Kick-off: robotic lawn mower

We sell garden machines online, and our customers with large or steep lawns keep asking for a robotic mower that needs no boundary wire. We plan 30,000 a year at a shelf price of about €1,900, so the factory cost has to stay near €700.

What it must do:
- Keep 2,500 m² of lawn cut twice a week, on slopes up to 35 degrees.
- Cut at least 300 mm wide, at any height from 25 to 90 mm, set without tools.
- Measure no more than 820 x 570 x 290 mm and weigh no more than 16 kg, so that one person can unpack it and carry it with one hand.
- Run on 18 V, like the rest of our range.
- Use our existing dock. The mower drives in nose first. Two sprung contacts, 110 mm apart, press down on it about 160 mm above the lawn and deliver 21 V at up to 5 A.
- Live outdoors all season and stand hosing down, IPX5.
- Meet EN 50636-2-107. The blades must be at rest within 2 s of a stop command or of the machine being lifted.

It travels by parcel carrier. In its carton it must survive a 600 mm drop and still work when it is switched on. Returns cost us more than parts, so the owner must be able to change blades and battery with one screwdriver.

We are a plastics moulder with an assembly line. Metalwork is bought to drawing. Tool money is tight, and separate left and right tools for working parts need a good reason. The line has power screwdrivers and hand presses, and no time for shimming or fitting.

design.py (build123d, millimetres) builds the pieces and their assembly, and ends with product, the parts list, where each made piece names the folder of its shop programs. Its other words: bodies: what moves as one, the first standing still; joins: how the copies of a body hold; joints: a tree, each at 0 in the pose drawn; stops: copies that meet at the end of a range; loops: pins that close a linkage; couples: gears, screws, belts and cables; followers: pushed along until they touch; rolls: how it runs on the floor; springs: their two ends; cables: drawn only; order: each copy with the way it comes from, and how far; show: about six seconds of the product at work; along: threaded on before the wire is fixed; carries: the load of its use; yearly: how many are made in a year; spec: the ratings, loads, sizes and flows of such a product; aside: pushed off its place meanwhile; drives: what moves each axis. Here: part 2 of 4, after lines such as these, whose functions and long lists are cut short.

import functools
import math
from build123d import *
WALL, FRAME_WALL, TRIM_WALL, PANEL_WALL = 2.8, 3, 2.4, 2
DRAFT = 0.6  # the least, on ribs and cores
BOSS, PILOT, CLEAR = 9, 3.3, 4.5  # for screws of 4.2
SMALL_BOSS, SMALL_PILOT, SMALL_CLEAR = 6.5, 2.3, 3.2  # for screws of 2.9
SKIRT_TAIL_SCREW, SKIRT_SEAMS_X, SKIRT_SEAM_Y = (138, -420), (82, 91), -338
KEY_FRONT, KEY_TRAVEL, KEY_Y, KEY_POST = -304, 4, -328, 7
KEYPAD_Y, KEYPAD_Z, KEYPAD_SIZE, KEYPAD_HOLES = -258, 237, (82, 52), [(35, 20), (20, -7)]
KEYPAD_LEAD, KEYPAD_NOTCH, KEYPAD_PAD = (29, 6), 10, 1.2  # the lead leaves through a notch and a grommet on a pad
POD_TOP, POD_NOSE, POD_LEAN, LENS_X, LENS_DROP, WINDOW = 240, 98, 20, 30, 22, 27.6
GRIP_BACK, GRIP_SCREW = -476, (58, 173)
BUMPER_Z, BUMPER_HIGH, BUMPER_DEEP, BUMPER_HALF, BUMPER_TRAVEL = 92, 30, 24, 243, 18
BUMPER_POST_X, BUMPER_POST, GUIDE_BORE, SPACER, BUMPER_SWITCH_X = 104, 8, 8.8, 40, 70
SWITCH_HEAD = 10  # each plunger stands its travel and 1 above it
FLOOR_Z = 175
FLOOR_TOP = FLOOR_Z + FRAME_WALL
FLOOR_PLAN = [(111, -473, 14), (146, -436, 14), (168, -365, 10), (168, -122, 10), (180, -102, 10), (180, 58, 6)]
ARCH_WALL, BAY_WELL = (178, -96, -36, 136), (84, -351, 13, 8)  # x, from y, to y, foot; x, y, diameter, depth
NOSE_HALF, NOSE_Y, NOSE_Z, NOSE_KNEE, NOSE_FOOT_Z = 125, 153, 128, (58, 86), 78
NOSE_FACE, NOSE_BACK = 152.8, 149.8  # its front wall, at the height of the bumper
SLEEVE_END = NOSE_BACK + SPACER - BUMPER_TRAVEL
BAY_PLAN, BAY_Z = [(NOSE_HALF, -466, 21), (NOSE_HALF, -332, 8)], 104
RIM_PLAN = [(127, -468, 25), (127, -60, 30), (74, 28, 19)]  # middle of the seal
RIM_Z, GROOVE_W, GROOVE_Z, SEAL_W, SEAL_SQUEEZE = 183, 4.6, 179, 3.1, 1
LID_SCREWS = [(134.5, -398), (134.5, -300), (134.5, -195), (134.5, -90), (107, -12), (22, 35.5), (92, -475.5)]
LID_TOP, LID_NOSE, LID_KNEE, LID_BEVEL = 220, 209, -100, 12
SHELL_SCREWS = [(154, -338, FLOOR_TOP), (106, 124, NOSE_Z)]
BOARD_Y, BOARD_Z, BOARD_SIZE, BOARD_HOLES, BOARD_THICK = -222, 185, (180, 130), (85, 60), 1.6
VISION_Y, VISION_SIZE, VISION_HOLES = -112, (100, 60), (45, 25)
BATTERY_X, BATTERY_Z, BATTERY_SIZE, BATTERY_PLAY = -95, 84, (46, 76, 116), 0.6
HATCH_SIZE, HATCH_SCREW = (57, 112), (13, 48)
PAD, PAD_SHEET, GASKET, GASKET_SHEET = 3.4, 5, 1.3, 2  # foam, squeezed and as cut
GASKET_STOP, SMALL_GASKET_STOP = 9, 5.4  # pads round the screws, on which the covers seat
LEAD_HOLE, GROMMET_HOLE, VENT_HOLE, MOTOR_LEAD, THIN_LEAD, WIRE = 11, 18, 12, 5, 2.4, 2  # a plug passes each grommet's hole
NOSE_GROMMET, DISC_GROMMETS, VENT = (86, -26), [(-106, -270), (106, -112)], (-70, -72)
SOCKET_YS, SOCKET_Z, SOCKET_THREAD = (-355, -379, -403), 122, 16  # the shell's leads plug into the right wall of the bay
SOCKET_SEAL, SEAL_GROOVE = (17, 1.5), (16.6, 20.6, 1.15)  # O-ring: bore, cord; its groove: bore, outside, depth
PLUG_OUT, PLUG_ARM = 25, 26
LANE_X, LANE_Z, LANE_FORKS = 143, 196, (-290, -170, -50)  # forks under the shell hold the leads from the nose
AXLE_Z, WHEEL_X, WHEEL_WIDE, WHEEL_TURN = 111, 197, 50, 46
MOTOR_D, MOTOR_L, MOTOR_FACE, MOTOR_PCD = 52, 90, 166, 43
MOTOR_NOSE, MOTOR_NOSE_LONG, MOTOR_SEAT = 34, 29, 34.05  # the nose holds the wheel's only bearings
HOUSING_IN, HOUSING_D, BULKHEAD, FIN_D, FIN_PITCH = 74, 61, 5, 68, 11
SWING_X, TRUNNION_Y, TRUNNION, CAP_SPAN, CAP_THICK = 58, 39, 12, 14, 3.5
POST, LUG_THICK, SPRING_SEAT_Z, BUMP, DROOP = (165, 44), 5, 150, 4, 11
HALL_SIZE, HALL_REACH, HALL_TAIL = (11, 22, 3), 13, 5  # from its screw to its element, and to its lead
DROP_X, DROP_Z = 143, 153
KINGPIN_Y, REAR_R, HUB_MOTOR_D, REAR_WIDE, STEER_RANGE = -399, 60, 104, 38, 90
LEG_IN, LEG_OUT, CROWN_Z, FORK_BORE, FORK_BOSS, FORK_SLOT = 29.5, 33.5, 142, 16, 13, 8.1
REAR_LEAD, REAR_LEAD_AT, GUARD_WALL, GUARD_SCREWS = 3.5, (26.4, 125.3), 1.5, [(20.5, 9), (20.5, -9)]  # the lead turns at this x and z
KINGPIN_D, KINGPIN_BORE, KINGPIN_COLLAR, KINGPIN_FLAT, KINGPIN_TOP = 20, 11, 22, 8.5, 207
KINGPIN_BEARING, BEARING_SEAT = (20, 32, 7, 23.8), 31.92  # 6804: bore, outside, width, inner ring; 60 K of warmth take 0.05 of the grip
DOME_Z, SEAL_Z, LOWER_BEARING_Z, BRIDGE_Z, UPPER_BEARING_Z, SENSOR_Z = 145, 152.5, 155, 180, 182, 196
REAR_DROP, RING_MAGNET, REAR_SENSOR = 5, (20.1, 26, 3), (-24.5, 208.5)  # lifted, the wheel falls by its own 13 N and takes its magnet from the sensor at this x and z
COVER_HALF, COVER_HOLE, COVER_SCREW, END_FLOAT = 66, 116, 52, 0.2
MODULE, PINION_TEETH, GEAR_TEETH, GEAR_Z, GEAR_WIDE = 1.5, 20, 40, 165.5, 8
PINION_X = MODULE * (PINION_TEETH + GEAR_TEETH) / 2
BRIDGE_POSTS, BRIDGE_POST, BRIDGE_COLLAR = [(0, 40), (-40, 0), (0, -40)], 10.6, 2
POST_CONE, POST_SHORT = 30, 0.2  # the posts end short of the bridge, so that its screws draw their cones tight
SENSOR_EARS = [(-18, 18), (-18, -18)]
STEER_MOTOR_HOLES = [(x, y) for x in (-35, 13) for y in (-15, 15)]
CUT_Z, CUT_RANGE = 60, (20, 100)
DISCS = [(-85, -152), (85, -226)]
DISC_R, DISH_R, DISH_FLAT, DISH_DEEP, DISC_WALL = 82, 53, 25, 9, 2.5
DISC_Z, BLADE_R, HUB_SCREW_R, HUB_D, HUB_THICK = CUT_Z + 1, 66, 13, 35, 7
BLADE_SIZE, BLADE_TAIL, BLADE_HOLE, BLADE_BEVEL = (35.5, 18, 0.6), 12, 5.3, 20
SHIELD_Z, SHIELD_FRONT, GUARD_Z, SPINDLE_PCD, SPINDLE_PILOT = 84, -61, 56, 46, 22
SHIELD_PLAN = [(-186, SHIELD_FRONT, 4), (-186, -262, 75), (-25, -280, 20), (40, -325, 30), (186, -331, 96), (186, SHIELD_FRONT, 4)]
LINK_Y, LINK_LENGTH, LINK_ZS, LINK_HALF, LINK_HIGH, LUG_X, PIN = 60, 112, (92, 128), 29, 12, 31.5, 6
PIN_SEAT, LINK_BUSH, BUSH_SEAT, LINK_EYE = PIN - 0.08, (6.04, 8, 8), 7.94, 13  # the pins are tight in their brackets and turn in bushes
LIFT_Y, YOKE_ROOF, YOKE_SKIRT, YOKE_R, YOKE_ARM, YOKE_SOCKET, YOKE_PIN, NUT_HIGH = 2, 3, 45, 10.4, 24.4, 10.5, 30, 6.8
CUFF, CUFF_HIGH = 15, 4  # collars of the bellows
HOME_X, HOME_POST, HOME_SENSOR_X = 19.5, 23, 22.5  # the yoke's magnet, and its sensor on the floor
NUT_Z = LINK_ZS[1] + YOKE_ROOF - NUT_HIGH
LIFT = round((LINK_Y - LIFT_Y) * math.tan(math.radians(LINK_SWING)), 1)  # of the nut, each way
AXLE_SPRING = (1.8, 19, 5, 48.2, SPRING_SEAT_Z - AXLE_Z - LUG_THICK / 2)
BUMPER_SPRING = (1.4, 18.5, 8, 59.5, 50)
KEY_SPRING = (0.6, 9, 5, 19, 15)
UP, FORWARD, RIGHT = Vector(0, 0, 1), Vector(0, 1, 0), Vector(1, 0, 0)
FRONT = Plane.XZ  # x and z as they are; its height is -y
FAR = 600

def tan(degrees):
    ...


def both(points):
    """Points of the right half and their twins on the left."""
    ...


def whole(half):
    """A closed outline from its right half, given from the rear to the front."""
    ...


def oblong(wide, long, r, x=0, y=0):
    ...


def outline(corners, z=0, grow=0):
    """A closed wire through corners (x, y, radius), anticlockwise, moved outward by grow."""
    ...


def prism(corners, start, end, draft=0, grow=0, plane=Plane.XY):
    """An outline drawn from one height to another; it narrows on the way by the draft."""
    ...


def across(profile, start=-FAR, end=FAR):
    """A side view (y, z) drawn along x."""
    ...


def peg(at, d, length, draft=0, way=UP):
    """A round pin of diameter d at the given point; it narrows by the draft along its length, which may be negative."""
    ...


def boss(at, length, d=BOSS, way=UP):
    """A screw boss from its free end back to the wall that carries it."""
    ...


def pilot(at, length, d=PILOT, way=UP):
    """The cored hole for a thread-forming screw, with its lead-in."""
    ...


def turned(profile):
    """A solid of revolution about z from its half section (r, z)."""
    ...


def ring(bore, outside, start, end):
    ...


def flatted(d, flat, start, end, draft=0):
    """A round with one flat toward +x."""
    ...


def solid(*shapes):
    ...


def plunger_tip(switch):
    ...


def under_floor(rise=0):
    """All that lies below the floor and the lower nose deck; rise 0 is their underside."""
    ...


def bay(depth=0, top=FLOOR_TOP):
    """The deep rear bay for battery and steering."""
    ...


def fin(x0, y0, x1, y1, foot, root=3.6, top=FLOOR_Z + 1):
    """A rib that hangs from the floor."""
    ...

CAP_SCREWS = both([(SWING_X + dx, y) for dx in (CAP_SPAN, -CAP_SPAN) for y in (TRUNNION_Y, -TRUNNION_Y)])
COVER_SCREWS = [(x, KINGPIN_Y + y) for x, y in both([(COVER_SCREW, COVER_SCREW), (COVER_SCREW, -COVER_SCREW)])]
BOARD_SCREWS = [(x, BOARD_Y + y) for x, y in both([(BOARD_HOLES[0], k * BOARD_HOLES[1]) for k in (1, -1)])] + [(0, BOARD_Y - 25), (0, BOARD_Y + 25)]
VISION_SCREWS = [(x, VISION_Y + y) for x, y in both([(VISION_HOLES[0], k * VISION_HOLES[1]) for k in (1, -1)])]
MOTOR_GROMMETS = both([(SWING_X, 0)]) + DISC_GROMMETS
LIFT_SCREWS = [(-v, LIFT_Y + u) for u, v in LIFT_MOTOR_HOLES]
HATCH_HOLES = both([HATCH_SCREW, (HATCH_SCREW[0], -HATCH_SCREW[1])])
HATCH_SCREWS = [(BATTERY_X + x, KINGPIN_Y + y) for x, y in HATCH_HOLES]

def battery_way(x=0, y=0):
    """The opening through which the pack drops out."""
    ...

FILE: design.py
def chassis_cores():
    """Hollows of the pillars that hang from the floor, open to the top."""
    top = FLOOR_TOP + 0.1
    cores = [peg((x, y, top), 7.4, AXLE_Z + 17 - top, DRAFT) for x, y in CAP_SCREWS]
    cores += [peg((x, y, top), 16.5, SPRING_SEAT_Z + 3 - top, 1) + peg((x, y, SPRING_SEAT_Z + 4), 7.6, -34, 0.7) for x, y in both([POST])]
    return cores + [peg((x, y, top), 7.4, BAY_Z + 21 - top, DRAFT) for x, y in both([SKIRT_TAIL_SCREW])]


def nose_bores():
    """For the bumper's guide sleeves, with play for its greater expansion, and for its switches."""
    return [peg((x, NOSE_BACK - 1, BUMPER_Z), d, SLEEVE_END + 2 - NOSE_BACK, -DRAFT, FORWARD) for x, d in both([(BUMPER_POST_X, GUIDE_BORE), (BUMPER_SWITCH_X, 10.2)])]


SOCKET_X = NOSE_HALF - tan(1) * (FLOOR_TOP - SOCKET_Z)
HOME_SCREW = (HOME_SENSOR_X, LIFT_Y - HALL_REACH)
DROP_SCREWS = both([(DROP_X, -HALL_REACH)])


def socket_holes():
    """With a flat, which keeps each socket from turning."""
    return [Pos(SOCKET_X, y, SOCKET_Z) * Rot(0, 90, 0) * flatted(SOCKET_THREAD + 0.3, SOCKET_THREAD / 2 - 0.4, -FRAME_WALL - 0.5, 7) for y in SOCKET_YS]


def make_chassis():
    bay_top, lug = BAY_Z + FRAME_WALL, AXLE_Z + LUG_THICK / 2
    nose, rim = oblong(2 * NOSE_HALF, 150, 8, 0, NOSE_Y - 75), whole(RIM_PLAN)
    with BuildPart() as chassis:
        # Floor, nose, rear bay and the rim of the lid
        add(prism(whole(FLOOR_PLAN), FLOOR_Z, FLOOR_TOP))
        add(prism(oblong(40, SOCKET_YS[0] - SOCKET_YS[-1] + 16, 4, LANE_X + 20, SOCKET_YS[1]), FLOOR_Z, FLOOR_TOP), mode=Mode.SUBTRACT)
        front = prism(nose, FLOOR_TOP, NOSE_FOOT_Z, DRAFT, 0.6) & under_floor(FRAME_WALL)
        hollow = prism(nose, NOSE_FOOT_Z - 1, FLOOR_TOP, DRAFT, 0.1 - FRAME_WALL) & under_floor()
        add(front.cut(hollow, across([(-20, 0), (76, 0), (70, 152), (-20, 152)]) & under_floor(), across([(-20, 0), (45, 0), (45, 200), (-20, 200)])))
        add([bay(), prism(rim, FLOOR_Z, RIM_Z, 1, 4.4) - prism(rim, FLOOR_Z - 1, RIM_Z + 1, -1, -4.4)])
        add(bay(FRAME_WALL, RIM_Z + 1), mode=Mode.SUBTRACT)
        # Girders, cross ribs and the two walls that carry the links and guide the lift yoke
        girder_x = NOSE_HALF - 1.6
        girders = Compound([fin(x, -333, x, 50, 136) for x in (girder_x, -girder_x)]) - across([(-80, 100), (60, 100), (60, 152), (-62, 152), (-80, 135)])
        ribs = [fin(-girder_x, -295, girder_x, -295, 161, 2.6)] + [fin(s * 44, -98, s * girder_x, -98, 161, 2.6) for s in (1, -1)]
        ribs += [fin(s * girder_x, y, s * 163, y, 164, 2.6) for s in (1, -1) for y in (-325, -240, -150)]
        x, back, ahead, foot = ARCH_WALL
        ribs += [fin(s * x, back, s * x, ahead, foot, FRAME_WALL) for s in (1, -1)] + [fin(s * girder_x, -60, s * x, -60, 164, 2.6) for s in (1, -1)]
        # Beams from the spring posts to the cradles, and webs from cradle to cradle
        ribs += [fin(s * (SWING_X + CAP_SPAN + 2), POST[1] - 1, s * 157, POST[1] - 1, 153, 3.2) for s in (1, -1)]
        ribs += [fin(x, -TRUNNION_Y, x, TRUNNION_Y, foot, 3) for x, foot in both([(SWING_X - CAP_SPAN, 136), (SWING_X + CAP_SPAN, 147)])]
        walls = Compound([fin(x, -14, x, NOSE_Y - 4, 83, 4.4) for x in (LUG_X, -LUG_X)]) & under_floor(1)
        slot_top = LINK_ZS[1] + LIFT + PIN / 2
        slot = across([(LIFT_Y - PIN / 2 - 0.9, 80), (LIFT_Y + PIN / 2 + 0.9, 80), (LIFT_Y + PIN / 2 + 0.1, slot_top), (LIFT_Y - PIN / 2 - 0.1, slot_top)])
        add([*girders.solids(), *ribs, *(walls - slot).solids()])
        # Cradles of the swing axles, spring posts and pillars
        add([peg((x, y, AXLE_Z), 10.6, FLOOR_Z + 1 - AXLE_Z, -DRAFT) for x, y in CAP_SCREWS])
        add([fin(x - CAP_SPAN, y, x + CAP_SPAN, y, AXLE_Z, 4.5) - peg((x, y - 9, AXLE_Z), TRUNNION + 0.3, 18, way=FORWARD) for x, y in both([(SWING_X, TRUNNION_Y), (SWING_X, -TRUNNION_Y)])])
        steps = [(21, SPRING_SEAT_Z, FLOOR_Z + 1), (12.6, lug + BUMP, SPRING_SEAT_Z + 1), (8.6, lug - LUG_THICK - DROOP, lug + BUMP + 1)]
        add([peg((x, y, low), d, top - low, -DRAFT) for x, y in both([POST]) for d, low, top in steps])
        add([peg((x, y, BAY_Z + 6), 10.6, FLOOR_Z - BAY_Z - 5, -DRAFT) for x, y in both([SKIRT_TAIL_SCREW])])
        add([boss((x, y, DROP_Z), FLOOR_Z + 1 - DROP_Z, SMALL_BOSS) for x, y in DROP_SCREWS])
        add([peg((0, LIFT_Y, FLOOR_Z - CUFF_HIGH), CUFF, CUFF_HIGH + 1, -DRAFT), boss((*HOME_SCREW, FLOOR_TOP - 9), 7, SMALL_BOSS)])
        # Bosses for lid and boards, and the groove of the seal
        add([boss((x, y, RIM_Z), FLOOR_Z + 0.5 - RIM_Z) + peg((x, y, FLOOR_Z), 13, FRAME_WALL) + boss((x, y, RIM_Z - 13), 6) for x, y in both(LID_SCREWS)])
        add([peg((x, y, FLOOR_TOP + GASKET), SMALL_GASKET_STOP, -2) for x, y in LIFT_SCREWS])
        add([boss((x, y, BOARD_Z), FLOOR_TOP - 1 - BOARD_Z, SMALL_BOSS) for x, y in BOARD_SCREWS + VISION_SCREWS])
        add(prism(rim, GROOVE_Z, RIM_Z + 1, -1, GROOVE_W / 2) - prism(rim, GROOVE_Z - 1, RIM_Z + 2, 1, -GROOVE_W / 2), mode=Mode.SUBTRACT)
        # Bosses of steering cover and battery hatch, fences of the battery, sleeves of the bumper, bosses of the grip
        add([boss((x, y, bay_top + 13), -14) for x, y in COVER_SCREWS + HATCH_SCREWS])
        wide, long = (side + 2 * BATTERY_PLAY for side in BATTERY_SIZE[:2])
        add([prism(oblong(wide - 12, 2.4, 0.4, BATTERY_X, KINGPIN_Y + s * (long / 2 + 1.3)), bay_top - 1, bay_top + 22, 1) for s in (1, -1)])
        add(prism(oblong(2.6, long - 12, 0.4, BATTERY_X + wide / 2 + 1.4, KINGPIN_Y), bay_top - 1, bay_top + 30, 0.7))
        add([prism(oblong(4.4, 2.4, 0.4, BATTERY_X - wide / 2 - 2.3, KINGPIN_Y + y), bay_top - 1, bay_top + 30, 0.7) for y in (24, -24)])
        add([peg((x, SLEEVE_END, BUMPER_Z), 14, NOSE_Y - 1 - SLEEVE_END, -1, FORWARD) for x in (BUMPER_POST_X, -BUMPER_POST_X)])
        add([boss((x, GRIP_BACK, z), 11.5, way=FORWARD) for x, z in both([GRIP_SCREW])])
        # The round well beside the steering cover
        x, y, d, deep = BAY_WELL
        add(peg((x, y, BAY_Z + 1), d + 2 * TRIM_WALL, deep + TRIM_WALL - 1, 1))
        add(peg((x, y, BAY_Z), d, deep, 1), mode=Mode.SUBTRACT)
        # Holes
        add(chassis_cores(), mode=Mode.SUBTRACT)
        pilots = [pilot((x, y, AXLE_Z), 14) for x, y in CAP_SCREWS] + [pilot((x, y, lug - LUG_THICK - DROOP), 15) for x, y in both([POST])]
        pilots += [pilot((x, y, BAY_Z + 6), 13) for x, y in both([SKIRT_TAIL_SCREW])] + [pilot((x, y, BAY_Z), 13.5) for x, y in COVER_SCREWS + HATCH_SCREWS]
        pilots += [pilot((x, y, RIM_Z), -11.5) for x, y in both(LID_SCREWS)] + [pilot((x, y, BOARD_Z), -8.5, SMALL_PILOT) for x, y in BOARD_SCREWS + VISION_SCREWS]
        pilots += [pilot((x, y, DROP_Z), 20, SMALL_PILOT) for x, y in DROP_SCREWS] + [pilot((*HOME_SCREW, FLOOR_TOP), -7.3, SMALL_PILOT)]
        pilots += [pilot((x, GRIP_BACK, z), 11.5, way=FORWARD) for x, z in both([GRIP_SCREW])]
        add(pilots, mode=Mode.SUBTRACT)
        holes = [*((x, y, FLOOR_TOP, GROMMET_HOLE) for x, y in [*MOTOR_GROMMETS, *both([NOSE_GROMMET])]), (*VENT, FLOOR_TOP, VENT_HOLE), *((*at, CLEAR) for at in both(SHELL_SCREWS)), (0, KINGPIN_Y, bay_top, COVER_HOLE)]
        add([*(peg((x, y, z), d, -FRAME_WALL) for x, y, z, d in holes), peg((0, LIFT_Y, FLOOR_TOP), LEAD_HOLE, -FRAME_WALL - CUFF_HIGH)], mode=Mode.SUBTRACT)
        add([prism(battery_way(BATTERY_X, KINGPIN_Y), BAY_Z, bay_top), *(peg((x, y, FLOOR_Z), 3.4, FRAME_WALL + GASKET, -DRAFT) for x, y in LIFT_SCREWS)], mode=Mode.SUBTRACT)
        add(nose_bores() + socket_holes(), mode=Mode.SUBTRACT)
        add([peg((-40, LINK_Y, z), PIN_SEAT, 80, way=RIGHT) for z in LINK_ZS], mode=Mode.SUBTRACT)
    return chassis.part


def make_lid_seal():
    """A plain band, which the lid squeezes into its groove."""
    high = RIM_Z - GROOVE_Z + SEAL_SQUEEZE
    with BuildPart() as seal:
        add(prism(whole(RIM_PLAN), 0, high, grow=SEAL_W / 2))
        add(prism(whole(RIM_PLAN), 0, high, grow=-SEAL_W / 2), mode=Mode.SUBTRACT)
    return seal.part


def lid_body(depth=0):
    roof = across([(-FAR, 150), (60, 150), (60, LID_TOP - (LID_TOP - LID_NOSE) * 160 / 124 - depth), (LID_KNEE, LID_TOP - depth), (-FAR, LID_TOP - depth)])
    levels = [(RIM_Z - 1, 1), (LID_TOP - LID_BEVEL - 0.4 * depth, 2.4), (LID_TOP + 1 - 0.4 * depth, LID_BEVEL + 3.4)]
    return Solid.make_loft([outline(whole(RIM_PLAN), z, -inset - depth) for z, inset in levels], True) & roof


def make_lid():
    with BuildPart() as lid:
        add(lid_body() - prism(oblong(FAR, 2 * FAR, 1), 0, RIM_Z))
        add(prism(whole(RIM_PLAN), RIM_Z, RIM_Z + FRAME_WALL, grow=4.2))
        add([peg((x, y, RIM_Z), 14, FRAME_WALL) for x, y in both(LID_SCREWS)])
        add(lid_body(TRIM_WALL), mode=Mode.SUBTRACT)
        # Ribs; two of them hold the battery down
        under, battery_top = LID_TOP - 1, BATTERY_Z + BATTERY_SIZE[2] + PAD
        add([fin(BATTERY_X - 13, KINGPIN_Y + y, BATTERY_X + 16, KINGPIN_Y + y, battery_top, 2.2, under) for y in (30, 16)])
        add([fin(-124, y, 124, y, LID_TOP - 6, 1.8, under) & lid_body(1) for y in (KEY_Y, -240, -150)])
        add([peg((x, y, RIM_Z), CLEAR, FRAME_WALL) for x, y in both(LID_SCREWS)], mode=Mode.SUBTRACT)
    return lid.part


PAD_PLAN = oblong(BATTERY_SIZE[0] - 6, 26, 4, 0, 23)


def foam(corners, thick, holes=(), windows=()):
    """Closed-cell EPDM sheet with round holes (x, y, d)."""
    with BuildPart() as sheet:
        add(prism(corners, 0, thick))
        for cut in [*(peg((x, y, 0), d, thick) for x, y, d in holes), *(prism(window, 0, thick) for window in windows)]:
            add(cut, mode=Mode.SUBTRACT)
    return sheet.part


def make_battery_pad():
    return foam(PAD_PLAN, PAD_SHEET)


HATCH_PLAN = oblong(*HATCH_SIZE, 10)
HATCH_GASKET_HOLES = [(x, y, GASKET_STOP + 0.4) for x, y in HATCH_HOLES]
HATCH_DEEP = BAY_Z - GASKET - BATTERY_Z


def make_battery_hatch():
    """The tub in which the pack stands; z points down from its sealing face."""
    with BuildPart() as hatch:
        add([prism(HATCH_PLAN, 0, FRAME_WALL, 1), prism(battery_way(), 0, HATCH_DEEP + TRIM_WALL, 1, TRIM_WALL)])
        add(prism(battery_way(), 0, HATCH_DEEP, 1), mode=Mode.SUBTRACT)
        add([peg((x, y, 0), GASKET_STOP, -GASKET) for x, y in HATCH_HOLES])
        add([peg((x, y, -GASKET), CLEAR, GASKET + FRAME_WALL, -DRAFT) for x, y in HATCH_HOLES], mode=Mode.SUBTRACT)
    return hatch.part


def make_hatch_gasket():
    return foam(HATCH_PLAN, GASKET_SHEET, HATCH_GASKET_HOLES, [battery_way()])


def circuit_board(corners, holes):
    with BuildPart() as board:
        add(prism(corners, 0, BOARD_THICK))
        with Locations(holes):
            Hole(SMALL_CLEAR / 2)
    return board.part


BOARD_PLAN = oblong(*BOARD_SIZE, 3)


def make_main_board():
    return circuit_board(BOARD_PLAN, [(x, y - BOARD_Y) for x, y in BOARD_SCREWS])


def keypad_plan():
    (x, y), half, (first, *others) = KEYPAD_LEAD, KEYPAD_NOTCH / 2, oblong(*KEYPAD_SIZE, 5)
    return [first, (first[0], y - half, 1), (x - half, y - half, 2), (x - half, y + half, 2), (first[0], y + half, 1), *others]


def make_keypad_board():
    return circuit_board(keypad_plan(), both(KEYPAD_HOLES))


# ---- Swing axle; x runs along it, from the middle of the mower ----

MOTOR_SCREWS = [(MOTOR_PCD / 2 * math.cos(math.radians(a)), MOTOR_PCD / 2 * math.sin(math.radians(a))) for a in range(45, 360, 90)]


def plate(corners, thick, draft=3):
    """A plate about z = 0, drafted to both sides."""
    return prism(corners, 0, thick / 2, draft) + prism(corners, 0, -thick / 2, draft)


def axle_casting():
    r, face, seat = HOUSING_D / 2, MOTOR_FACE + BULKHEAD, MOTOR_SEAT / 2
    fins = [p for k in range(5) for x in [HOUSING_IN + 12 + k * FIN_PITCH] for p in ((x - 1.9, r), (x - 0.9, FIN_D / 2), (x + 0.9, FIN_D / 2), (x + 1.9, r))]
    with BuildPart() as casting:
        with BuildSketch():
            Polygon((HOUSING_IN, MOTOR_D / 2 + 2), (MOTOR_FACE, MOTOR_D / 2 + 0.4), (MOTOR_FACE, seat + 0.6), (MOTOR_FACE + 1, seat - 0.4), (face - 0.5, seat - 0.5), (face, seat - 0.5),
                    (face, r - 1), (face - 1, r), *fins[::-1], (HOUSING_IN, r), align=None)
        revolve(axis=Axis.X)
        # Ears with the trunnions, lug of the spring, bosses of the magnet
        inner, outer = MOTOR_D / 2 + 2.3, TRUNNION_Y - 6.2
        add([plate(oblong(32, outer - inner, 1, SWING_X + 8, s * (inner + outer) / 2), 18, 1.5) for s in (1, -1)])
        add([peg((SWING_X, s * (outer - 1), 0), TRUNNION, s * 12, way=FORWARD) for s in (1, -1)])
        add(plate([(POST[0] - 22, r - 2, 1), (POST[0] + 5, r - 2, 1), (POST[0] + 12, POST[1] - 8, 4), (POST[0] + 12, POST[1] + 11, 3), (POST[0] - 14, POST[1] + 11, 3)], LUG_THICK, 1.5))
        add([peg((DROP_X, 0, s * (r + 4.5)), 11, -s * 6, -4) for s in (1, -1)])
        add([peg((SWING_X, s * (outer + 11), 0), TRUNNION - 5, -s * 13, 2, FORWARD) for s in (1, -1)], mode=Mode.SUBTRACT)
        add(prism(oblong(11.4, 9.6, 4.6, *POST), -4, 4), mode=Mode.SUBTRACT)
        add([peg((DROP_X, 0, s * (r + 4.5)), 6.15, -s * 3) for s in (1, -1)], mode=Mode.SUBTRACT)
    return casting.part


def make_axle_housing():
    """One casting serves both sides."""
    with BuildPart() as housing:
        add(axle_casting())
        with BuildSketch(Plane.YZ.offset(MOTOR_FACE)):
            Circle(MOTOR_SEAT / 2)
        extrude(amount=BULKHEAD, mode=Mode.SUBTRACT)
        add([peg((MOTOR_FACE - 1, y, z), CLEAR, BULKHEAD + 1, way=RIGHT) for y, z in MOTOR_SCREWS], mode=Mode.SUBTRACT)
    return housing.part


def make_axle_cap():
    with BuildPart() as cap:
        add(prism(oblong(2 * CAP_SPAN + 10, 10, 4.9), 0, -CAP_THICK, 1))
        add(peg((0, -5, 0), TRUNNION + 6, 10, way=FORWARD) & prism(oblong(30, 9.6, 1), 0, -12, 1.5))
        add(peg((0, -6, 0), TRUNNION + 0.3, 12, way=FORWARD), mode=Mode.SUBTRACT)
        with Locations((CAP_SPAN, 0), (-CAP_SPAN, 0)):
            Hole(CLEAR / 2)
    return cap.part


# ---- Rear wheel and steering; z is the kingpin ----

def fork_casting():
    with BuildPart() as casting:
        add(prism(oblong(2 * LEG_OUT + 3.6, 38, 4), CROWN_Z, CROWN_Z - 4, 1.5))
        for s in (1, -1):
            middle = s * (LEG_IN + LEG_OUT) / 2
            add(Solid.make_loft([outline(oblong(6.8, 36, 1.5, middle), CROWN_Z - 3), outline(oblong(4.8, 24, 1.5, middle), REAR_R - 10)], True))
            add(prism(oblong(2 * LEG_IN, 3.4, 1, 0, s * 17), CROWN_Z - 3, CROWN_Z - 13, 2))
        add(peg((0, 0, CROWN_Z - FORK_BOSS), FORK_BORE + 11, FORK_BOSS - 3, -2))
        add([peg((x, y, CROWN_Z - FORK_BOSS), SMALL_BOSS, FORK_BOSS - 3, -2) for x, y in GUARD_SCREWS])
        add([peg((0, 0, CROWN_Z - FORK_BOSS), FORK_BORE - 0.6, FORK_BOSS, 2), *(peg((x, y, CROWN_Z - FORK_BOSS), 2.6, 9.5, 1) for x, y in GUARD_SCREWS)], mode=Mode.SUBTRACT)
    return casting.part


FORK_LAND = REAR_R + 11


def make_fork():
    with BuildPart() as fork:
        add(fork_casting())
        # Milled lands for the axle's shoulders and nuts, and the slots that hold its flats
        add([prism(oblong(6, 50, 0.5, s * x), REAR_R - 11, FORK_LAND) for s in (1, -1) for x in (LEG_IN - 3, LEG_OUT + 3)], mode=Mode.SUBTRACT)
        add(prism(oblong(80, FORK_SLOT, 0.5), REAR_R - 11, REAR_R + 5), mode=Mode.SUBTRACT)
        add(peg((0, 0, CROWN_Z - FORK_BOSS), FORK_BORE, FORK_BOSS), mode=Mode.SUBTRACT)
    return fork.part


KINGPIN_FOOT, KINGPIN_GRIP = CROWN_Z - FORK_BOSS, FORK_BORE + 0.045
CLIP_Z, CLIP_GROOVE, FLAT_Z = UPPER_BEARING_Z + KINGPIN_BEARING[2] + REAR_DROP, (19, 1.3), LOWER_BEARING_Z + KINGPIN_BEARING[2] + 1
KINGPIN_SEAT = KINGPIN_D - 0.03  # f6, greased: it slides in the inner rings and in the gear
GUARD_FOOT, GUARD_EAR = REAR_R + 8, 2
GUARD_EDGE = [(LEG_IN - 0.8, GUARD_FOOT), (LEG_IN - 1.6, KINGPIN_FOOT)]  # it follows the draft of the leg


def guard_channel(depth=0):
    """Its body, or with a depth its groove: up the inside of the leg, over the tyre and under the kingpin."""
    (x, z), clear = REAR_LEAD_AT, REAR_LEAD / 2 + 0.1 + GUARD_WALL - depth
    low, bend, reach = GUARD_FOOT - depth, 3.2 * REAR_LEAD - clear, 9 * depth
    (foot, _), (head, _) = GUARD_EDGE
    side = [(x - clear, low), (foot + reach, low), (head + reach, KINGPIN_FOOT), (depth - 7.2, KINGPIN_FOOT), (depth - 7, z - clear), (x - clear - 0.6, z - clear, bend)]
    return prism(side, -9, 9, plane=FRONT) & prism(oblong(100, 2 * clear + 1.6, 1), KINGPIN_FOOT, low, DRAFT)


def make_lead_guard():
    """With the leg and the crown it closes round the motor's lead, and keeps it off the wheel."""
    with BuildPart() as guard:
        add(guard_channel())
        add(prism(oblong(8, 2 * GUARD_SCREWS[0][1] + 8, 3.5, GUARD_SCREWS[0][0]), KINGPIN_FOOT, KINGPIN_FOOT - GUARD_EAR))
        add([guard_channel(GUARD_WALL), *(peg((x, y, KINGPIN_FOOT), SMALL_CLEAR, -GUARD_EAR) for x, y in GUARD_SCREWS)], mode=Mode.SUBTRACT)
    return guard.part


def make_kingpin():
    bore, grip, collar, r, groove, ease = KINGPIN_BORE / 2, KINGPIN_GRIP / 2, KINGPIN_COLLAR / 2, KINGPIN_SEAT / 2, CLIP_GROOVE[0] / 2, 0.5
    with BuildPart() as kingpin:
        with BuildSketch(Plane.XZ):
            Polygon((bore, KINGPIN_FOOT), (grip - ease, KINGPIN_FOOT), (grip, KINGPIN_FOOT + ease), (grip, CROWN_Z), (collar, CROWN_Z), (collar, LOWER_BEARING_Z - ease), (collar - ease, LOWER_BEARING_Z), (r, LOWER_BEARING_Z),
                    (r, CLIP_Z), (groove, CLIP_Z), (groove, CLIP_Z + CLIP_GROOVE[1]), (r, CLIP_Z + CLIP_GROOVE[1]), (r, KINGPIN_TOP - ease), (r - ease, KINGPIN_TOP), (bore, KINGPIN_TOP), align=None)
        revolve()
        add(prism(oblong(6, 20, 0.5, KINGPIN_FLAT + 3), FLAT_Z, KINGPIN_TOP + 1), mode=Mode.SUBTRACT)
    return kingpin.part


def make_rear_tyre():
    r, half = HUB_MOTOR_D / 2, REAR_WIDE / 2
    with BuildPart() as tyre:
        with BuildSketch(Plane.XZ):
            Polygon((r, -half), (r + 4, -half), (r + 5, 0), (r + 4, half), (r, half), align=None)
        revolve()
        for s in (1, -1):
            lug = Solid.make_loft([outline(oblong(REAR_R - r - 2, 8, 1, (REAR_R + r + 2) / 2), 0), outline(oblong(REAR_R - r - 5, 6, 1, (REAR_R + r - 1) / 2), s * (half - 1))], True)
            with PolarLocations(0, 20):
                add(lug)
    return tyre.part


def steering_dome(depth=0):
    r, foot = COVER_HOLE / 2 - 0.4, BAY_Z - GASKET - FRAME_WALL
    return turned([(0, foot - depth), (r - depth, foot - depth), (r - 0.2 - depth, BAY_Z + 4), (47 - depth * 0.85, DOME_Z + FRAME_WALL - depth), (0, DOME_Z + FRAME_WALL - depth)])


def cover_outline():
    return oblong(2 * COVER_HALF, 2 * COVER_HALF, 22)


COVER_HOLES = [(x, y - KINGPIN_Y) for x, y in COVER_SCREWS]


def steering_cover(stock):
    """The bearing seat is moulded with stock and then bored."""
    seat, top, cone = BEARING_SEAT / 2, LOWER_BEARING_Z + KINGPIN_BEARING[2], BRIDGE_Z - FRAME_WALL - BRIDGE_COLLAR
    with BuildPart() as cover:
        add(prism(cover_outline(), BAY_Z - GASKET, BAY_Z - GASKET - FRAME_WALL, 1))
        add(steering_dome())
        add(turned([(0, DOME_Z), (20.8, DOME_Z), (20.5, SEAL_Z + 1.5), (19.3, SEAL_Z + 3.5), (19, top + 2.5), (0, top + 2.5)]))
        add([boss((x, y, cone), DOME_Z + 1 - cone, BRIDGE_POST) + peg((x, y, cone), BRIDGE_POST, BRIDGE_COLLAR - POST_SHORT, POST_CONE) for x, y in BRIDGE_POSTS])
        add([prism(oblong(19, 2.4, 0.4, 27.5), DOME_Z + 1, GEAR_Z - 6, 1).rotate(Axis.Z, math.degrees(math.atan2(y, x))) for x, y in BRIDGE_POSTS])
        add([peg((x, y, BAY_Z), GASKET_STOP, -GASKET - 1) for x, y in COVER_HOLES])
        # Hard stops that save the lead, each with a buttress
        for s in (1, -1):
            stop = solid(*(prism(plan, DOME_Z + 1, GEAR_Z - 1, 1) for plan in (oblong(12, 3, 0.4, 23), oblong(3, 13, 0.4, 25, s * 6))))
            add(stop.rotate(Axis.Z, 180 + s * (STEER_RANGE + 14)))
        add(steering_dome(FRAME_WALL), mode=Mode.SUBTRACT)
        # Seats of the lip seal (35) and the lower bearing
        add(turned([(0, DOME_Z - 1), (18.5, DOME_Z - 1), (17.5, DOME_Z + 0.5), (17.5, SEAL_Z), (seat + 0.6, SEAL_Z), (seat + 0.5, LOWER_BEARING_Z - 0.5), (seat - stock / 2, LOWER_BEARING_Z + stock / 2), (seat - stock, top), (14.3, top), (14.3, top + 4), (0, top + 4)]), mode=Mode.SUBTRACT)
        add([pilot((x, y, BRIDGE_Z - FRAME_WALL - POST_SHORT), -28) for x, y in BRIDGE_POSTS], mode=Mode.SUBTRACT)
        add([peg((x, y, BAY_Z), CLEAR, -5, -DRAFT) for x, y in COVER_HOLES], mode=Mode.SUBTRACT)
    return cover.part


def make_steering_cover():
    return steering_cover(0)


COVER_GASKET_HOLES = [(0, 0, COVER_HOLE), *((x, y, GASKET_STOP + 0.4) for x, y in COVER_HOLES)]


def make_steering_gasket():
    return foam(cover_outline(), GASKET_SHEET, COVER_GASKET_HOLES)


BRIDGE_MOTOR_HOLES = [(PINION_X + v, -u) for u, v in STEER_MOTOR_HOLES]


BRIDGE_TOP = UPPER_BEARING_Z + KINGPIN_BEARING[2]


def sensor_post_core():
    """The tall post of the rear drop sensor is hollow from below."""
    return peg((REAR_SENSOR[0], 0, BRIDGE_Z - FRAME_WALL), 4.6, 14, 1)


def steering_bridge(stock):
    """Cone seats on the three posts take the wheel's tilting moment. The bearing seat is moulded with stock and then bored."""
    seat, under = BEARING_SEAT / 2, BRIDGE_Z - FRAME_WALL
    posts = [*((x, y, SENSOR_Z) for x, y in SENSOR_EARS), (REAR_SENSOR[0], 0, REAR_SENSOR[1])]
    with BuildPart() as bridge:
        add(prism([(-6, -52, 8), (67, -21, 6), (67, 43, 6), (-6, 51, 8), (-53, 0, 8)], under, BRIDGE_Z, 1))
        add(turned([(0, under), (19.3, under), (19, BRIDGE_TOP), (0, BRIDGE_TOP)]))
        add([boss((x, y, z), BRIDGE_Z - 1 - z, SMALL_BOSS) for x, y, z in posts])
        socket = turned([(BRIDGE_POST / 2 - BRIDGE_COLLAR * tan(POST_CONE), 0), (BRIDGE_POST / 2, -BRIDGE_COLLAR), (7.3, -BRIDGE_COLLAR), (7.4, 0)])
        add([socket.translate((x, y, under)) for x, y in BRIDGE_POSTS])
        add(turned([(0, under), (14.5, under), (14.3, UPPER_BEARING_Z), (seat - stock, UPPER_BEARING_Z), (seat - stock / 2, BRIDGE_TOP - 0.5 - stock / 2), (seat + 0.5, BRIDGE_TOP), (0, BRIDGE_TOP)]), mode=Mode.SUBTRACT)
        add([sensor_post_core(), *(pilot((x, y, z), -14, SMALL_PILOT) for x, y, z in posts)], mode=Mode.SUBTRACT)
        add([peg((x, y, under), d, FRAME_WALL) for x, y, d in [*((x, y, CLEAR) for x, y in BRIDGE_POSTS + BRIDGE_MOTOR_HOLES), (PINION_X, 0, 14)]], mode=Mode.SUBTRACT)
    return bridge.part


def make_steering_bridge():
    return steering_bridge(0)


def spur_outline(teeth, backlash=0.15):
    """Involute teeth of 20 degrees, the first on +x."""
    pitch, edges = MODULE * teeth / 2, []
    base, root, tip = pitch * math.cos(math.radians(20)), pitch - 1.25 * MODULE, pitch + MODULE

    def at(r, k, side):
        involute = [math.tan(a) - a for a in (math.radians(20), math.acos(min(base / r, 1)))]
        angle = 2 * math.pi * k / teeth + side * ((math.pi * MODULE / 2 - backlash) / (2 * pitch) + involute[0] - involute[1])
        return Vector(r * math.cos(angle), r * math.sin(angle))

    for k in range(teeth):
        for side in (-1, 1):
            edges.append(Edge.make_spline([at(r, k, side) for r in (root, max(base, root + 0.6), pitch, (pitch + tip) / 2, tip)]))
        edges += [Edge.make_line(at(tip, k, -1), at(tip, k, 1)), Edge.make_line(at(root, k, 1), at(root, k + 1, -1))]
    return Face(Wire(edges))


GEAR_TOP = UPPER_BEARING_Z - END_FLOAT


def make_steering_gear():
    low, root = LOWER_BEARING_Z + KINGPIN_BEARING[2], MODULE * (GEAR_TEETH / 2 - 1.25)
    with BuildPart() as gear:
        add(Solid.extrude(spur_outline(GEAR_TEETH), UP * GEAR_WIDE).translate(UP * GEAR_Z))
        add(turned([(12.6, GEAR_Z + GEAR_WIDE), (12.8, GEAR_Z + 3), (root - 2.7, GEAR_Z + 3), (root - 2.5, GEAR_Z + GEAR_WIDE)]), mode=Mode.SUBTRACT)
        add(turned([(0, low), (11.9, low), (12.2, GEAR_Z), (12.2, GEAR_Z + GEAR_WIDE), (11.9, GEAR_TOP), (0, GEAR_TOP)]))
        add(prism(oblong(7, 4.2, 0.4, -24), GEAR_Z + 1, GEAR_Z - 5, 1))
        bore = [flatted(KINGPIN_D + 0.1, KINGPIN_FLAT + 0.05, GEAR_Z, end, -DRAFT) for end in (FLAT_Z + 0.5, GEAR_TOP)]
        add([*bore, peg((0, 0, FLAT_Z + 0.5), KINGPIN_D + 0.3, low - FLAT_Z - 0.5)], mode=Mode.SUBTRACT)
    return gear.part


def make_steering_pinion():
    with BuildPart() as pinion:
        add(Solid.extrude(spur_outline(PINION_TEETH), UP * (GEAR_WIDE + 1.5)))
        add(flatted(8.1, 3.05, 0, GEAR_WIDE + 1.5), mode=Mode.SUBTRACT)
    return pinion.part


# ---- Cutting deck ----

DECK_PIN_Y = LINK_Y - LINK_LENGTH
SPINDLE_SCREWS = [(SPINDLE_PCD / 2 * math.cos(math.radians(a)), SPINDLE_PCD / 2 * math.sin(math.radians(a))) for a in range(45, 360, 90)]


def guard_opening():
    """Where the shield has no wall: along its front."""
    return across([(SHIELD_FRONT - 30, GUARD_Z - 9), (0, GUARD_Z - 9), (0, SHIELD_Z), (SHIELD_FRONT - 8, SHIELD_Z)])


def make_deck_shield():
    top = SHIELD_Z + FRAME_WALL
    with BuildPart() as shield:
        add(prism(SHIELD_PLAN, GUARD_Z, top, 3))
        add(prism(SHIELD_PLAN, GUARD_Z - 1, SHIELD_Z, 3, -FRAME_WALL), mode=Mode.SUBTRACT)
        add(guard_opening(), mode=Mode.SUBTRACT)
        # Pivot brackets
        side = [(-262, SHIELD_Z), (DECK_PIN_Y + 8, SHIELD_Z), (DECK_PIN_Y + 7, LINK_ZS[1] + 6.5, 6), (DECK_PIN_Y - 12, LINK_ZS[1] + 6.5, 6), (DISCS[1][1], top + 20, 20), (-262, top + 6, 1)]
        add([across(side) & prism(oblong(4.3, 300, 0.4, x, -150), SHIELD_Z - 1, 140, DRAFT) for x in (LUG_X, -LUG_X)])
        ribs = [oblong(352, 2.4, 0.4, 0, -72), oblong(352, 2.4, 0.4, 0, -189), oblong(2.4, 195, 0.4, LUG_X, -200), oblong(2.4, 190, 0.4, 150, -168), oblong(2.4, 160, 0.4, -150, -153)]
        add([prism(rib, top - 1, top + 6, 1.5) for rib in ribs])
        for x, y in DISCS:
            s = math.copysign(1, x)
            beam = [(-s * LUG_X, top - 1), (x - s * 30, top - 1), (x - s * 30, top + 7), (s * LUG_X, top + 18), (-s * LUG_X, top + 18)]
            add(prism(beam[::int(s)], -y - 3, -y + 3, plane=FRONT) & prism(oblong(200, 2.8, 0.4, 0, y), top - 1, top + 19, 1))
        with Locations(DISCS):
            add(turned([(28.3, top - 1), (31, top - 1), (30.7, top + 8), (28.9, top + 8), (28.5, top + 7.4)]))
            add([peg((x, y, SHIELD_Z), d, FRAME_WALL) for x, y, d in [(0, 0, SPINDLE_PILOT + 0.2), *((x, y, CLEAR) for x, y in SPINDLE_SCREWS)]], mode=Mode.SUBTRACT)
        add([peg((-40, DECK_PIN_Y, z), PIN_SEAT, 80, way=RIGHT) for z in LINK_ZS], mode=Mode.SUBTRACT)
    return shield.part


def make_deck_link():
    """Its origin is the pivot on the chassis."""
    half = LINK_HIGH / 2
    with BuildPart() as link:
        side = across(oblong(LINK_LENGTH + LINK_HIGH, LINK_HIGH, half - 0.01, -LINK_LENGTH / 2))
        add([side & plate(oblong(4.2, 200, 0.5, x, -LINK_LENGTH / 2), 20, 1) for x in (LINK_HALF - 2.1, 2.1 - LINK_HALF)])
        add(prism(oblong(2 * LINK_HALF - 4, LINK_LENGTH - 16, 1, 0, -LINK_LENGTH / 2), -1.3, 1.3))
        add([plate(oblong(2 * LINK_HALF - 4, 2.6, 0.4, 0, y), LINK_HIGH - 2, 1.5) for y in (-9, 9 - LINK_LENGTH)])
        add([peg((s * LINK_HALF, y, 0), LINK_EYE, -s * LINK_BUSH[2], way=RIGHT) for s in (1, -1) for y in (0, -LINK_LENGTH)])
        # Window for the lift yoke, the slots of its pins, and the seats of the bushes
        add(prism(oblong(2 * YOKE_ARM + 0.4, 34, 3, 0, LIFT_Y - LINK_Y - 2), -2, 2), mode=Mode.SUBTRACT)
        with BuildSketch(Plane.YZ):
            with Locations((LIFT_Y - LINK_Y - 2, 0)):
                SlotCenterToCenter(6, PIN + 0.2)
        extrude(amount=40, both=True, mode=Mode.SUBTRACT)
        add([peg((-40, y, 0), BUSH_SEAT, 80, way=RIGHT) for y in (0, -LINK_LENGTH)], mode=Mode.SUBTRACT)
    return link.part


LIFT_GASKET = oblong(32, 46, 3, 0, -8.5)
LIFT_GASKET_HOLES = [(0, 0, LEAD_HOLE), *((x, y - LIFT_Y, SMALL_GASKET_STOP + 0.4) for x, y in LIFT_SCREWS)]


def make_lift_gasket():
    """Between the lift motor and the floor."""
    return foam(LIFT_GASKET, GASKET_SHEET, LIFT_GASKET_HOLES)


def make_lift_yoke():
    """It only rests on the lift nut, so the deck floats."""
    foot, top = -YOKE_SKIRT, YOKE_ROOF + FRAME_WALL
    with BuildPart() as yoke:
        add(turned([(0, foot), (YOKE_R - 0.5, foot), (YOKE_R, 0), (YOKE_R - 0.4, top), (0, top)]))
        add(peg((-YOKE_ARM, 0, 0), PIN + 5, 2 * YOKE_ARM, way=RIGHT))
        add([peg((0, 0, top + CUFF_HIGH), CUFF, -CUFF_HIGH - 1, -DRAFT), boss((HOME_X, 0, HOME_POST), -HOME_POST, 8.6)])
        add(peg((HOME_X, 0, HOME_POST), 6.15, -3) + peg((HOME_X, 0, HOME_POST), 4.4, -17, 1), mode=Mode.SUBTRACT)
        with BuildSketch(Plane.XY.offset(YOKE_ROOF)):
            RegularPolygon(6.6, 6, major_radius=False, rotation=30)
        extrude(amount=foot - YOKE_ROOF, taper=-0.55, mode=Mode.SUBTRACT)
        add(peg((0, 0, 0), 8.6, top + CUFF_HIGH, -DRAFT), mode=Mode.SUBTRACT)
        add([peg((s * YOKE_SOCKET, 0, 0), PIN_SEAT, s * YOKE_ARM, way=RIGHT) + peg((s * YOKE_ARM, 0, 0), PIN + 1, -s * 0.7, 45, RIGHT) for s in (1, -1)], mode=Mode.SUBTRACT)
    return yoke.part


HUB_ANGLES = (30, 150, 270)
HUB_SCREWS = [(HUB_SCREW_R * math.cos(math.radians(a)), HUB_SCREW_R * math.sin(math.radians(a))) for a in HUB_ANGLES]
INSERT_LONG = 6


def make_disc():
    """Its origin lies on the axis, in the plane of the outer ring's underside."""
    t, top = DISC_WALL, DISH_DEEP + DISC_WALL
    with BuildPart() as disc:
        with BuildSketch(Plane.XZ):
            Polygon((0, DISH_DEEP - 6), (7, DISH_DEEP - 6), (8.3, DISH_DEEP - 4.7), (8.6, DISH_DEEP), (DISH_FLAT, DISH_DEEP), (DISH_R, 0), (DISC_R - 2, 0), (DISC_R - 0.6, 0.6), (DISC_R, 2), (DISC_R - 0.1, 7), (DISC_R - 2.2, 7), (DISC_R - 2.5, t),
                    (DISH_R + 0.4, t), (DISH_FLAT + 0.4, top), (HUB_D / 2 + 2.4, top), (HUB_D / 2 + 2.2, top + 2), (HUB_D / 2 + 0.4, top + 2), (HUB_D / 2 + 0.1, top), (6.6, top), (6.2, DISH_DEEP - 4), (0, DISH_DEEP - 4), align=None)
        revolve()
        with PolarLocations(BLADE_R, 3):
            add(peg((0, 0, 1), 11, INSERT_LONG + 1, 1))
            add(peg((0, 0, 0), 5, 9), mode=Mode.SUBTRACT)
        # Curved flutes on both sides of each blade
        for turn in range(0, 360, 120):
            for s in (1, -1):
                marks = [(BLADE_R + 1 + dr, math.radians(turn + s * a), wide, deep) for dr, a, wide, deep in ((0, 7, 4.5, 1.1), (0.5, 17, 3.2, 0.9), (1, 28, 0.8, 0.2))]
                cuts = [Wire.make_polygon([((r + u) * math.cos(a), (r + u) * math.sin(a), z) for u, z in ((-wide, -0.3), (wide, -0.3), (wide / 3, deep), (-wide / 3, deep))]) for r, a, wide, deep in marks]
                add(Solid.make_loft(cuts), mode=Mode.SUBTRACT)
        add([peg((x, y, DISH_DEEP), CLEAR, t) for x, y in HUB_SCREWS], mode=Mode.SUBTRACT)
    return disc.part


def disc_hub(hole):
    with BuildPart() as hub:
        with BuildSketch():
            Circle(HUB_D / 2)
            with Locations(HUB_SCREWS):
                Circle(hole / 2, mode=Mode.SUBTRACT)
        extrude(amount=HUB_THICK)
        add(flatted(8.1, 3.05, 0, HUB_THICK), mode=Mode.SUBTRACT)
    return hub.part


def make_disc_hub():
    """Three holes tapped M4."""
    return disc_hub(4)


def make_blade():
    """Its origin is the pivot; both long edges are ground."""
    long, wide, thick = BLADE_SIZE
    with BuildPart() as blade:
        with BuildSketch(Plane.YZ.offset(-BLADE_TAIL)):
            Trapezoid(wide, thick, BLADE_BEVEL, align=(Align.CENTER, Align.MIN))
        extrude(amount=long)
        Hole(BLADE_HOLE / 2)
    return blade.part


def coil_spring(wire, outside, coils, free, fitted):
    """Drawn as the sleeve that its coils fill when fitted."""
    with BuildPart() as spring:
        with BuildSketch():
            Circle(outside / 2)
            Circle(outside / 2 - wire, mode=Mode.SUBTRACT)
        extrude(amount=fitted)
    return spring.part


def make_axle_spring():
    return coil_spring(*AXLE_SPRING)


def make_bumper_spring():
    return coil_spring(*BUMPER_SPRING)


def make_key_spring():
    return coil_spring(*KEY_SPRING)


# ---- Bought parts, to their sizes ----

def revolved(profile, *cuts, plus=()):
    with BuildPart() as part:
        with BuildSketch(Plane.XZ):
            Polygon(*profile, align=None)
        revolve()
        if plus:
            add(list(plus))
        if cuts:
            add(list(cuts), mode=Mode.SUBTRACT)
    return part.part


def pan_screw(d, long, head, high, point=0.0, shoulder=None):
    """Pan head with a cross recess; the shank points down from z = 0."""
    tip = [(0.1 * d, -long), (d / 2, point - long)] if point else [(d / 2 - 0.4, -long), (d / 2, 0.4 - long)]
    neck = [(d / 2, -shoulder[1]), (shoulder[0] / 2, -shoulder[1]), (shoulder[0] / 2, 0)] if shoulder else [(d / 2, 0)]
    cross = [prism(oblong(*size, 0.1), high, high * 0.35) for size in ((head * 0.52, head * 0.13), (head * 0.13, head * 0.52))]
    return revolved([(0, -long), *tip, *neck, (head / 2, 0), (head / 2, high * 0.55), (head * 0.32, high), (0, high)], *cross)


def tapping_screw(d, long):
    return pan_screw(d, long, round(1.9 * d, 1), round(0.83 * d, 1), 0.8 * d)


def machine_screw(d, long):
    """ISO 7045."""
    return pan_screw(d, long, *{3: (5.6, 2.4), 4: (8, 3.1), 6: (12, 4.6)}[d])


def washer(bore, outside, thick):
    return revolved([(bore / 2, 0), (outside / 2, 0), (outside / 2, thick), (bore / 2, thick)])


def hexagon_nut(d, flats, high):
    with BuildPart() as nut:
        with BuildSketch():
            RegularPolygon(flats / 2, 6, major_radius=False)
            Circle(d / 2, mode=Mode.SUBTRACT)
        extrude(amount=high)
    return nut.part


def dowel(d, long):
    return revolved([(0, 0), (d / 2 - 0.6, 0), (d / 2, 0.6), (d / 2, long - 0.6), (d / 2 - 0.6, long), (0, long)])


def circlip():
    """DIN 471 20 x 1.2, sprung into its groove."""
    inner, lug, back, gap = CLIP_GROOVE[0] / 2, 4, 2.6, 3.6
    with BuildPart() as clip_ring:
        with BuildSketch():
            with Locations((0, 0.2 * back)):
                Circle(inner + 0.8 * back)
            with Locations((0, -0.6 * inner)):
                Rectangle(gap + 2 * lug, inner + lug, align=(Align.CENTER, Align.MAX))
            Circle(inner + lug, mode=Mode.INTERSECT)
            Circle(inner, mode=Mode.SUBTRACT)
            Rectangle(gap, inner + 2 * lug, align=(Align.CENTER, Align.MAX), mode=Mode.SUBTRACT)
            with Locations(both([((gap + lug) / 2, -10.9)])):
                Circle(1, mode=Mode.SUBTRACT)
        extrude(amount=1.2)
    return clip_ring.part


def clip(groove, outside, thick, mouth):
    """An E-clip, open toward +x."""
    return revolved([(groove / 2, 0), (outside / 2, 0), (outside / 2, thick), (groove / 2, thick)], prism(oblong(outside, mouth, 0.1, outside / 2), -1, 2))


def bearing_rings(bore, outside, wide, inner):
    return washer(bore, inner, wide), washer(inner + 0.2, outside, wide)


def lip_seal(bore, outside):
    """Drawn free: its rubber seat is oversize, and its lip under the shaft."""
    r, edge = bore / 2, outside / 2 + 0.15
    return revolved([(r + 0.6, 0), (edge, 0), (edge, 7), (edge - 1.5, 7), (edge - 1.5, 1.5), (r + 2.2, 1.5), (r + 2.2, 6), (r + 0.6, 6), (r - 0.3, 4.5)])


def push_in_grommet(hole, bore=0, places=()):
    """Drawn free: the hole squeezes its neck by a tenth or more."""
    r, panel = hole / 2, FRAME_WALL
    neck = 1.1 * r - 0.05 * bore
    return revolved([(0, 2), (0, -panel - 2), (r - 0.3, -panel - 2), (r + 1.2, -panel - 0.6), (r + 1.2, -panel), (neck, -panel), (neck, 0), (r + 2, 0), (r + 2, 1.4), (r + 1.4, 2)],
                    *(peg((x, y, 2), bore, -panel - 5) for x, y in places))


def panel_socket():
    """M12 socket to IEC 61076-2, mounted from the front on an O-ring; its origin lies on the wall."""
    r = SOCKET_THREAD / 2
    return revolved([(0, -15), (r, -15), (r, 0), (11, 0), (11, 3.6), (10.6, 4), (6, 4), (6, -5), (0, -5)], prism(oblong(4, 20, 0.5, r + 1.4), -15, 0), ring(*SEAL_GROOVE[:2], 0, SEAL_GROOVE[2]))


def o_ring(bore, cord):
    with BuildPart() as seal:
        Torus((bore + cord) / 2, cord / 2)
    return seal.part


def angled_plug():
    """Its screw is turned by the knurled ring; its leads leave toward -x."""
    return revolved([(0, -4.5), (5.6, -4.5), (6, -4.1), (6, 4.5), (7.5, 4.5), (7.5, 14), (6.5, 14), (6.5, PLUG_OUT + 4.5), (4.5, PLUG_OUT + 6.5), (0, PLUG_OUT + 6.5)], plus=[peg((0, 0, PLUG_OUT), 12, -PLUG_ARM, way=RIGHT)])


BELLOWS_Z = LINK_ZS[1] + YOKE_ROOF + FRAME_WALL


def bellows(folds=7):
    """From the yoke to the floor; its cuffs are drawn free."""
    long, cuff = FLOOR_Z - BELLOWS_Z, CUFF / 2 - 0.3
    pitch = (long - 2 * CUFF_HIGH) / folds
    zigzag = [(cuff + 4.4 * (k % 2), CUFF_HIGH + k * pitch / 2) for k in range(2 * folds + 1)]
    return revolved([(cuff, 0), (cuff + 1.3, 0), *((r + 1.3, z) for r, z in zigzag), (cuff + 1.3, long), (cuff, long), *zigzag[::-1]])


def end_cap():
    """Drawn free, mouth up; it leaves 8 of room for the end of the lift screw."""
    r = YOKE_R - 0.7
    return revolved([(0, -9.5), (r, -9.5), (r + 1.5, -8), (r + 1.5, 8), (r, 8), (r, 0), (r - 1, 0), (r - 1, -8), (0, -8)])


def motor_case(d, long, pilot_d, shaft, holes, deep, nose=2.5):
    """A round motor or gear motor behind its face at z = 0, with M4 holes."""
    return revolved([(0, -long), (d / 2 - 3, -long), (d / 2 - 1, 2 - long), (d / 2 - 1, -long / 2), (d / 2, 1 - long / 2), (d / 2, 0), (pilot_d / 2, 0), (pilot_d / 2, nose - 0.5), (pilot_d / 2 - 0.5, nose), (shaft / 2 + 0.05, nose), (shaft / 2 + 0.05, -20), (0, -20)],
                    *(peg((x, y, 0), 4, -deep) for x, y in holes))


def motor_shaft(d, end, flat, flat_from, thread=0, inside=19.9, collar=0, nose=2.5):
    cuts = [prism(oblong(d, 2 * d, 0.5, flat + d / 2), flat_from, end + 1)] + ([peg((0, 0, end), thread, -16)] if thread else [])
    return revolved([(0, -inside), (d / 2, -inside), (d / 2, end - 0.4), (d / 2 - 0.4, end), (0, end)], *cuts, plus=[peg((0, 0, flat_from), collar, nose + 0.5 - flat_from)] if collar else ())


def worm_motor(long, wide, high, end, can, can_long, shaft, holes, thread):
    """Gearbox and motor can below the mounting face; the shaft points up."""
    with BuildPart() as case:
        add(prism(oblong(long, wide, 3, end - long / 2), 0, -high))
        add([peg((end - long + 1, 0, -high / 2), can, -can_long - 1, way=RIGHT), peg((0, 0, 0), shaft + 2.8 + 2 * (shaft < 8), 1)])
        add([peg((0, 0, 1), shaft + 0.1, -high + 3), *(peg((x, y, 0), thread, -7) for x, y in holes)], mode=Mode.SUBTRACT)
    return case.part


LIFT_END = FLOOR_TOP + GASKET - (NUT_Z - LIFT)


def lift_screw():
    return revolved([(0, -15), (4, -15), (4, LIFT_END), (3, LIFT_END), (3, LIFT_END + 0.75), (4, LIFT_END + 0.75), (4, LIFT_END + 2.5), (0, LIFT_END + 2.5)])


AXLE_END = LEG_OUT + 13


def lock_nut():
    """ISO 7040 M10, with its nylon ring."""
    return revolved([(5, 8.4), (7.5, 8.4), (6.4, 11.4), (5, 11.4)], plus=[hexagon_nut(10, 16, 8.4)])


def hub_motor_axle():
    end = AXLE_END
    flats = [prism(oblong(4, 12, 0.5, x), s * LEG_IN, s * (end + 1)) for s in (1, -1) for x in (6, -6)]
    return revolved([(0, -end), (5, -end), (5, -LEG_IN), (7, -LEG_IN), (7, LEG_IN), (5, LEG_IN), (5, end), (0, end)], *flats)


def hub_motor_shell():
    r, half = HUB_MOTOR_D / 2, REAR_WIDE / 2
    side = [(7.05, half + 1), (16, half + 1), (20, half - 2), (r - 6, half - 2), (r - 4, half), (r, half)]
    return revolved([*((x, -z) for x, z in side), *side[::-1]])


def angle_sensor():
    ears = [prism(oblong(16, 8, 3.9, math.hypot(x, y) - 4), 0, 3).rotate(Axis.Z, math.degrees(math.atan2(y, x))) for x, y in SENSOR_EARS]
    return revolved([(13.2, 0), (18, 0), (18, 8), (13.2, 8)], *(peg((x, y, 0), SMALL_CLEAR, 3) for x, y in SENSOR_EARS), plus=ears)


def angle_rotor():
    return revolved([(0, 0), (13, 0), (13, 8), (0, 8)], flatted(KINGPIN_D + 0.1, KINGPIN_FLAT + 0.05, 0, 8))


def plunger_switch(travel, stem):
    return revolved([(0, -stem), (5, -stem), (5, 0), (7.5, 0), (7.5, SWITCH_HEAD), (2.55, SWITCH_HEAD), (2.55, 2 - travel), (0, 2 - travel)])


def switch_plunger(switch):
    tip = plunger_tip(switch)
    return revolved([(0, 2.2), (2.5, 2.2), (2.5, tip - 0.6), (1.9, tip), (0, tip)])


def rain_sensor():
    return revolved([(0, -11), (5, -11), (5, 0), (13, 0), (13, 2.4), (12, 3.4), (10.4, 3.4), (9.6, 1.6), (0, 1.6)], plus=[peg((x, 0, 1), 4, 2.6) for x in (4.5, -4.5)])


def hall_sensor():
    """It lies on z = 0 with its element toward +y; its lead leaves behind the screw."""
    wide, long, thick = HALL_SIZE
    with BuildPart() as sensor:
        add(prism(oblong(wide, long, 2, 0, long / 2 - HALL_TAIL), 0, thick))
        Hole(SMALL_CLEAR / 2)
    return sensor.part


CAMERA_BACK = 12.2


def stereo_camera():
    """Its origin lies in the bezel's face."""
    with BuildPart() as camera:
        add([prism(oblong(2 * LENS_X + 22, 22, 5), -9, -CAMERA_BACK), *(prism(oblong(22, 22, 5, x), -10, -21) for x in (LENS_X, -LENS_X)), prism(oblong(16, 20, 2), -10, -19)])
        add([peg((x, 0, -9), d, 7.6) for x, d in ((LENS_X, 18), (-LENS_X, 18), (0, 5))])
        add([peg((x, 0, -1.4), 13, -1.5, 30) for x in (LENS_X, -LENS_X)] + [peg((x, 0, -9), SMALL_CLEAR, 9 - CAMERA_BACK) for x in (13, -13)], mode=Mode.SUBTRACT)
    return camera.part


def vision_computer():
    """A module under its finned heat spreader."""
    wide, long = VISION_SIZE
    with BuildPart() as module:
        add([prism(oblong(wide, long, 3), 0, BOARD_THICK), prism(oblong(wide - 22, long - 22, 2, 0, 7), 1, 8)])
        with GridLocations(7.4, 0, 11, 1):
            add(prism(oblong(1.6, long - 24, 0.3, 0, 7), 7, 28))
        add([prism(oblong(14, 8, 0.5, x, -21), 1, 8) for x in (-26, 0, 26)])
        add([peg((x, y - VISION_Y, 0), SMALL_CLEAR, 2) for x, y in VISION_SCREWS], mode=Mode.SUBTRACT)
    return module.part


def rtk_antenna():
    return revolved([(0, 0), (45, 0), (45, 5), (32, 5), (32, 11), (22, 11), (22, 16), (0, 16)])


def battery_pack():
    wide, long, high = BATTERY_SIZE
    with BuildPart() as pack:
        add(prism(oblong(wide, long, 6), 0, high))
    return pack.part


def lamp():
    return revolved([(0, 0), (2.9, 0), (2.9, 1), (2.5, 1), (2.5, 6.2), (1.7, 8), (0, 8.6)], plus=[Solid.make_box(0.5, 0.5, 4.5).translate((x - 0.25, -0.25, -4)) for x in (1.25, -1.25)])


PIN_HEAD_X = LUG_X + 2.4


def link_pin():
    groove = 2 * PIN_HEAD_X
    return revolved([(0, -groove - 2.6), (PIN / 2 - 0.5, -groove - 2.6), (PIN / 2, -groove - 2.1), (PIN / 2, -groove - 0.75), (2.5, -groove - 0.75), (2.5, -groove), (PIN / 2, -groove), (PIN / 2, 0), (4.5, 0), (4.5, 1.8), (0, 1.8)])


# ---- Places ----

HERE, FLIP = Location(), Rot(180, 0, 0)
SIDES = (1, -1)
KINGPIN = Pos(0, KINGPIN_Y, 0)
REAR_AXLE = KINGPIN * Pos(0, 0, REAR_R) * Rot(0, 90, 0)
STEER_MOTOR = KINGPIN * Pos(PINION_X, 0, BRIDGE_Z) * Rot(0, 0, -90) * FLIP
PINION_TURN = Rot(0, 0, 180 / PINION_TEETH)
LIFT_MOTOR = Pos(0, LIFT_Y, FLOOR_TOP + GASKET) * Rot(0, 0, 90) * FLIP
SPINDLES = [Pos(x, y, 0) * Rot(0, 0, turn) for (x, y), turn in zip(DISCS, (90, 30))]
BLADES = [spindle * Rot(0, 0, turn) * Pos(BLADE_R, 0, CUT_Z) for spindle in SPINDLES for turn in (0, 120, 240)]
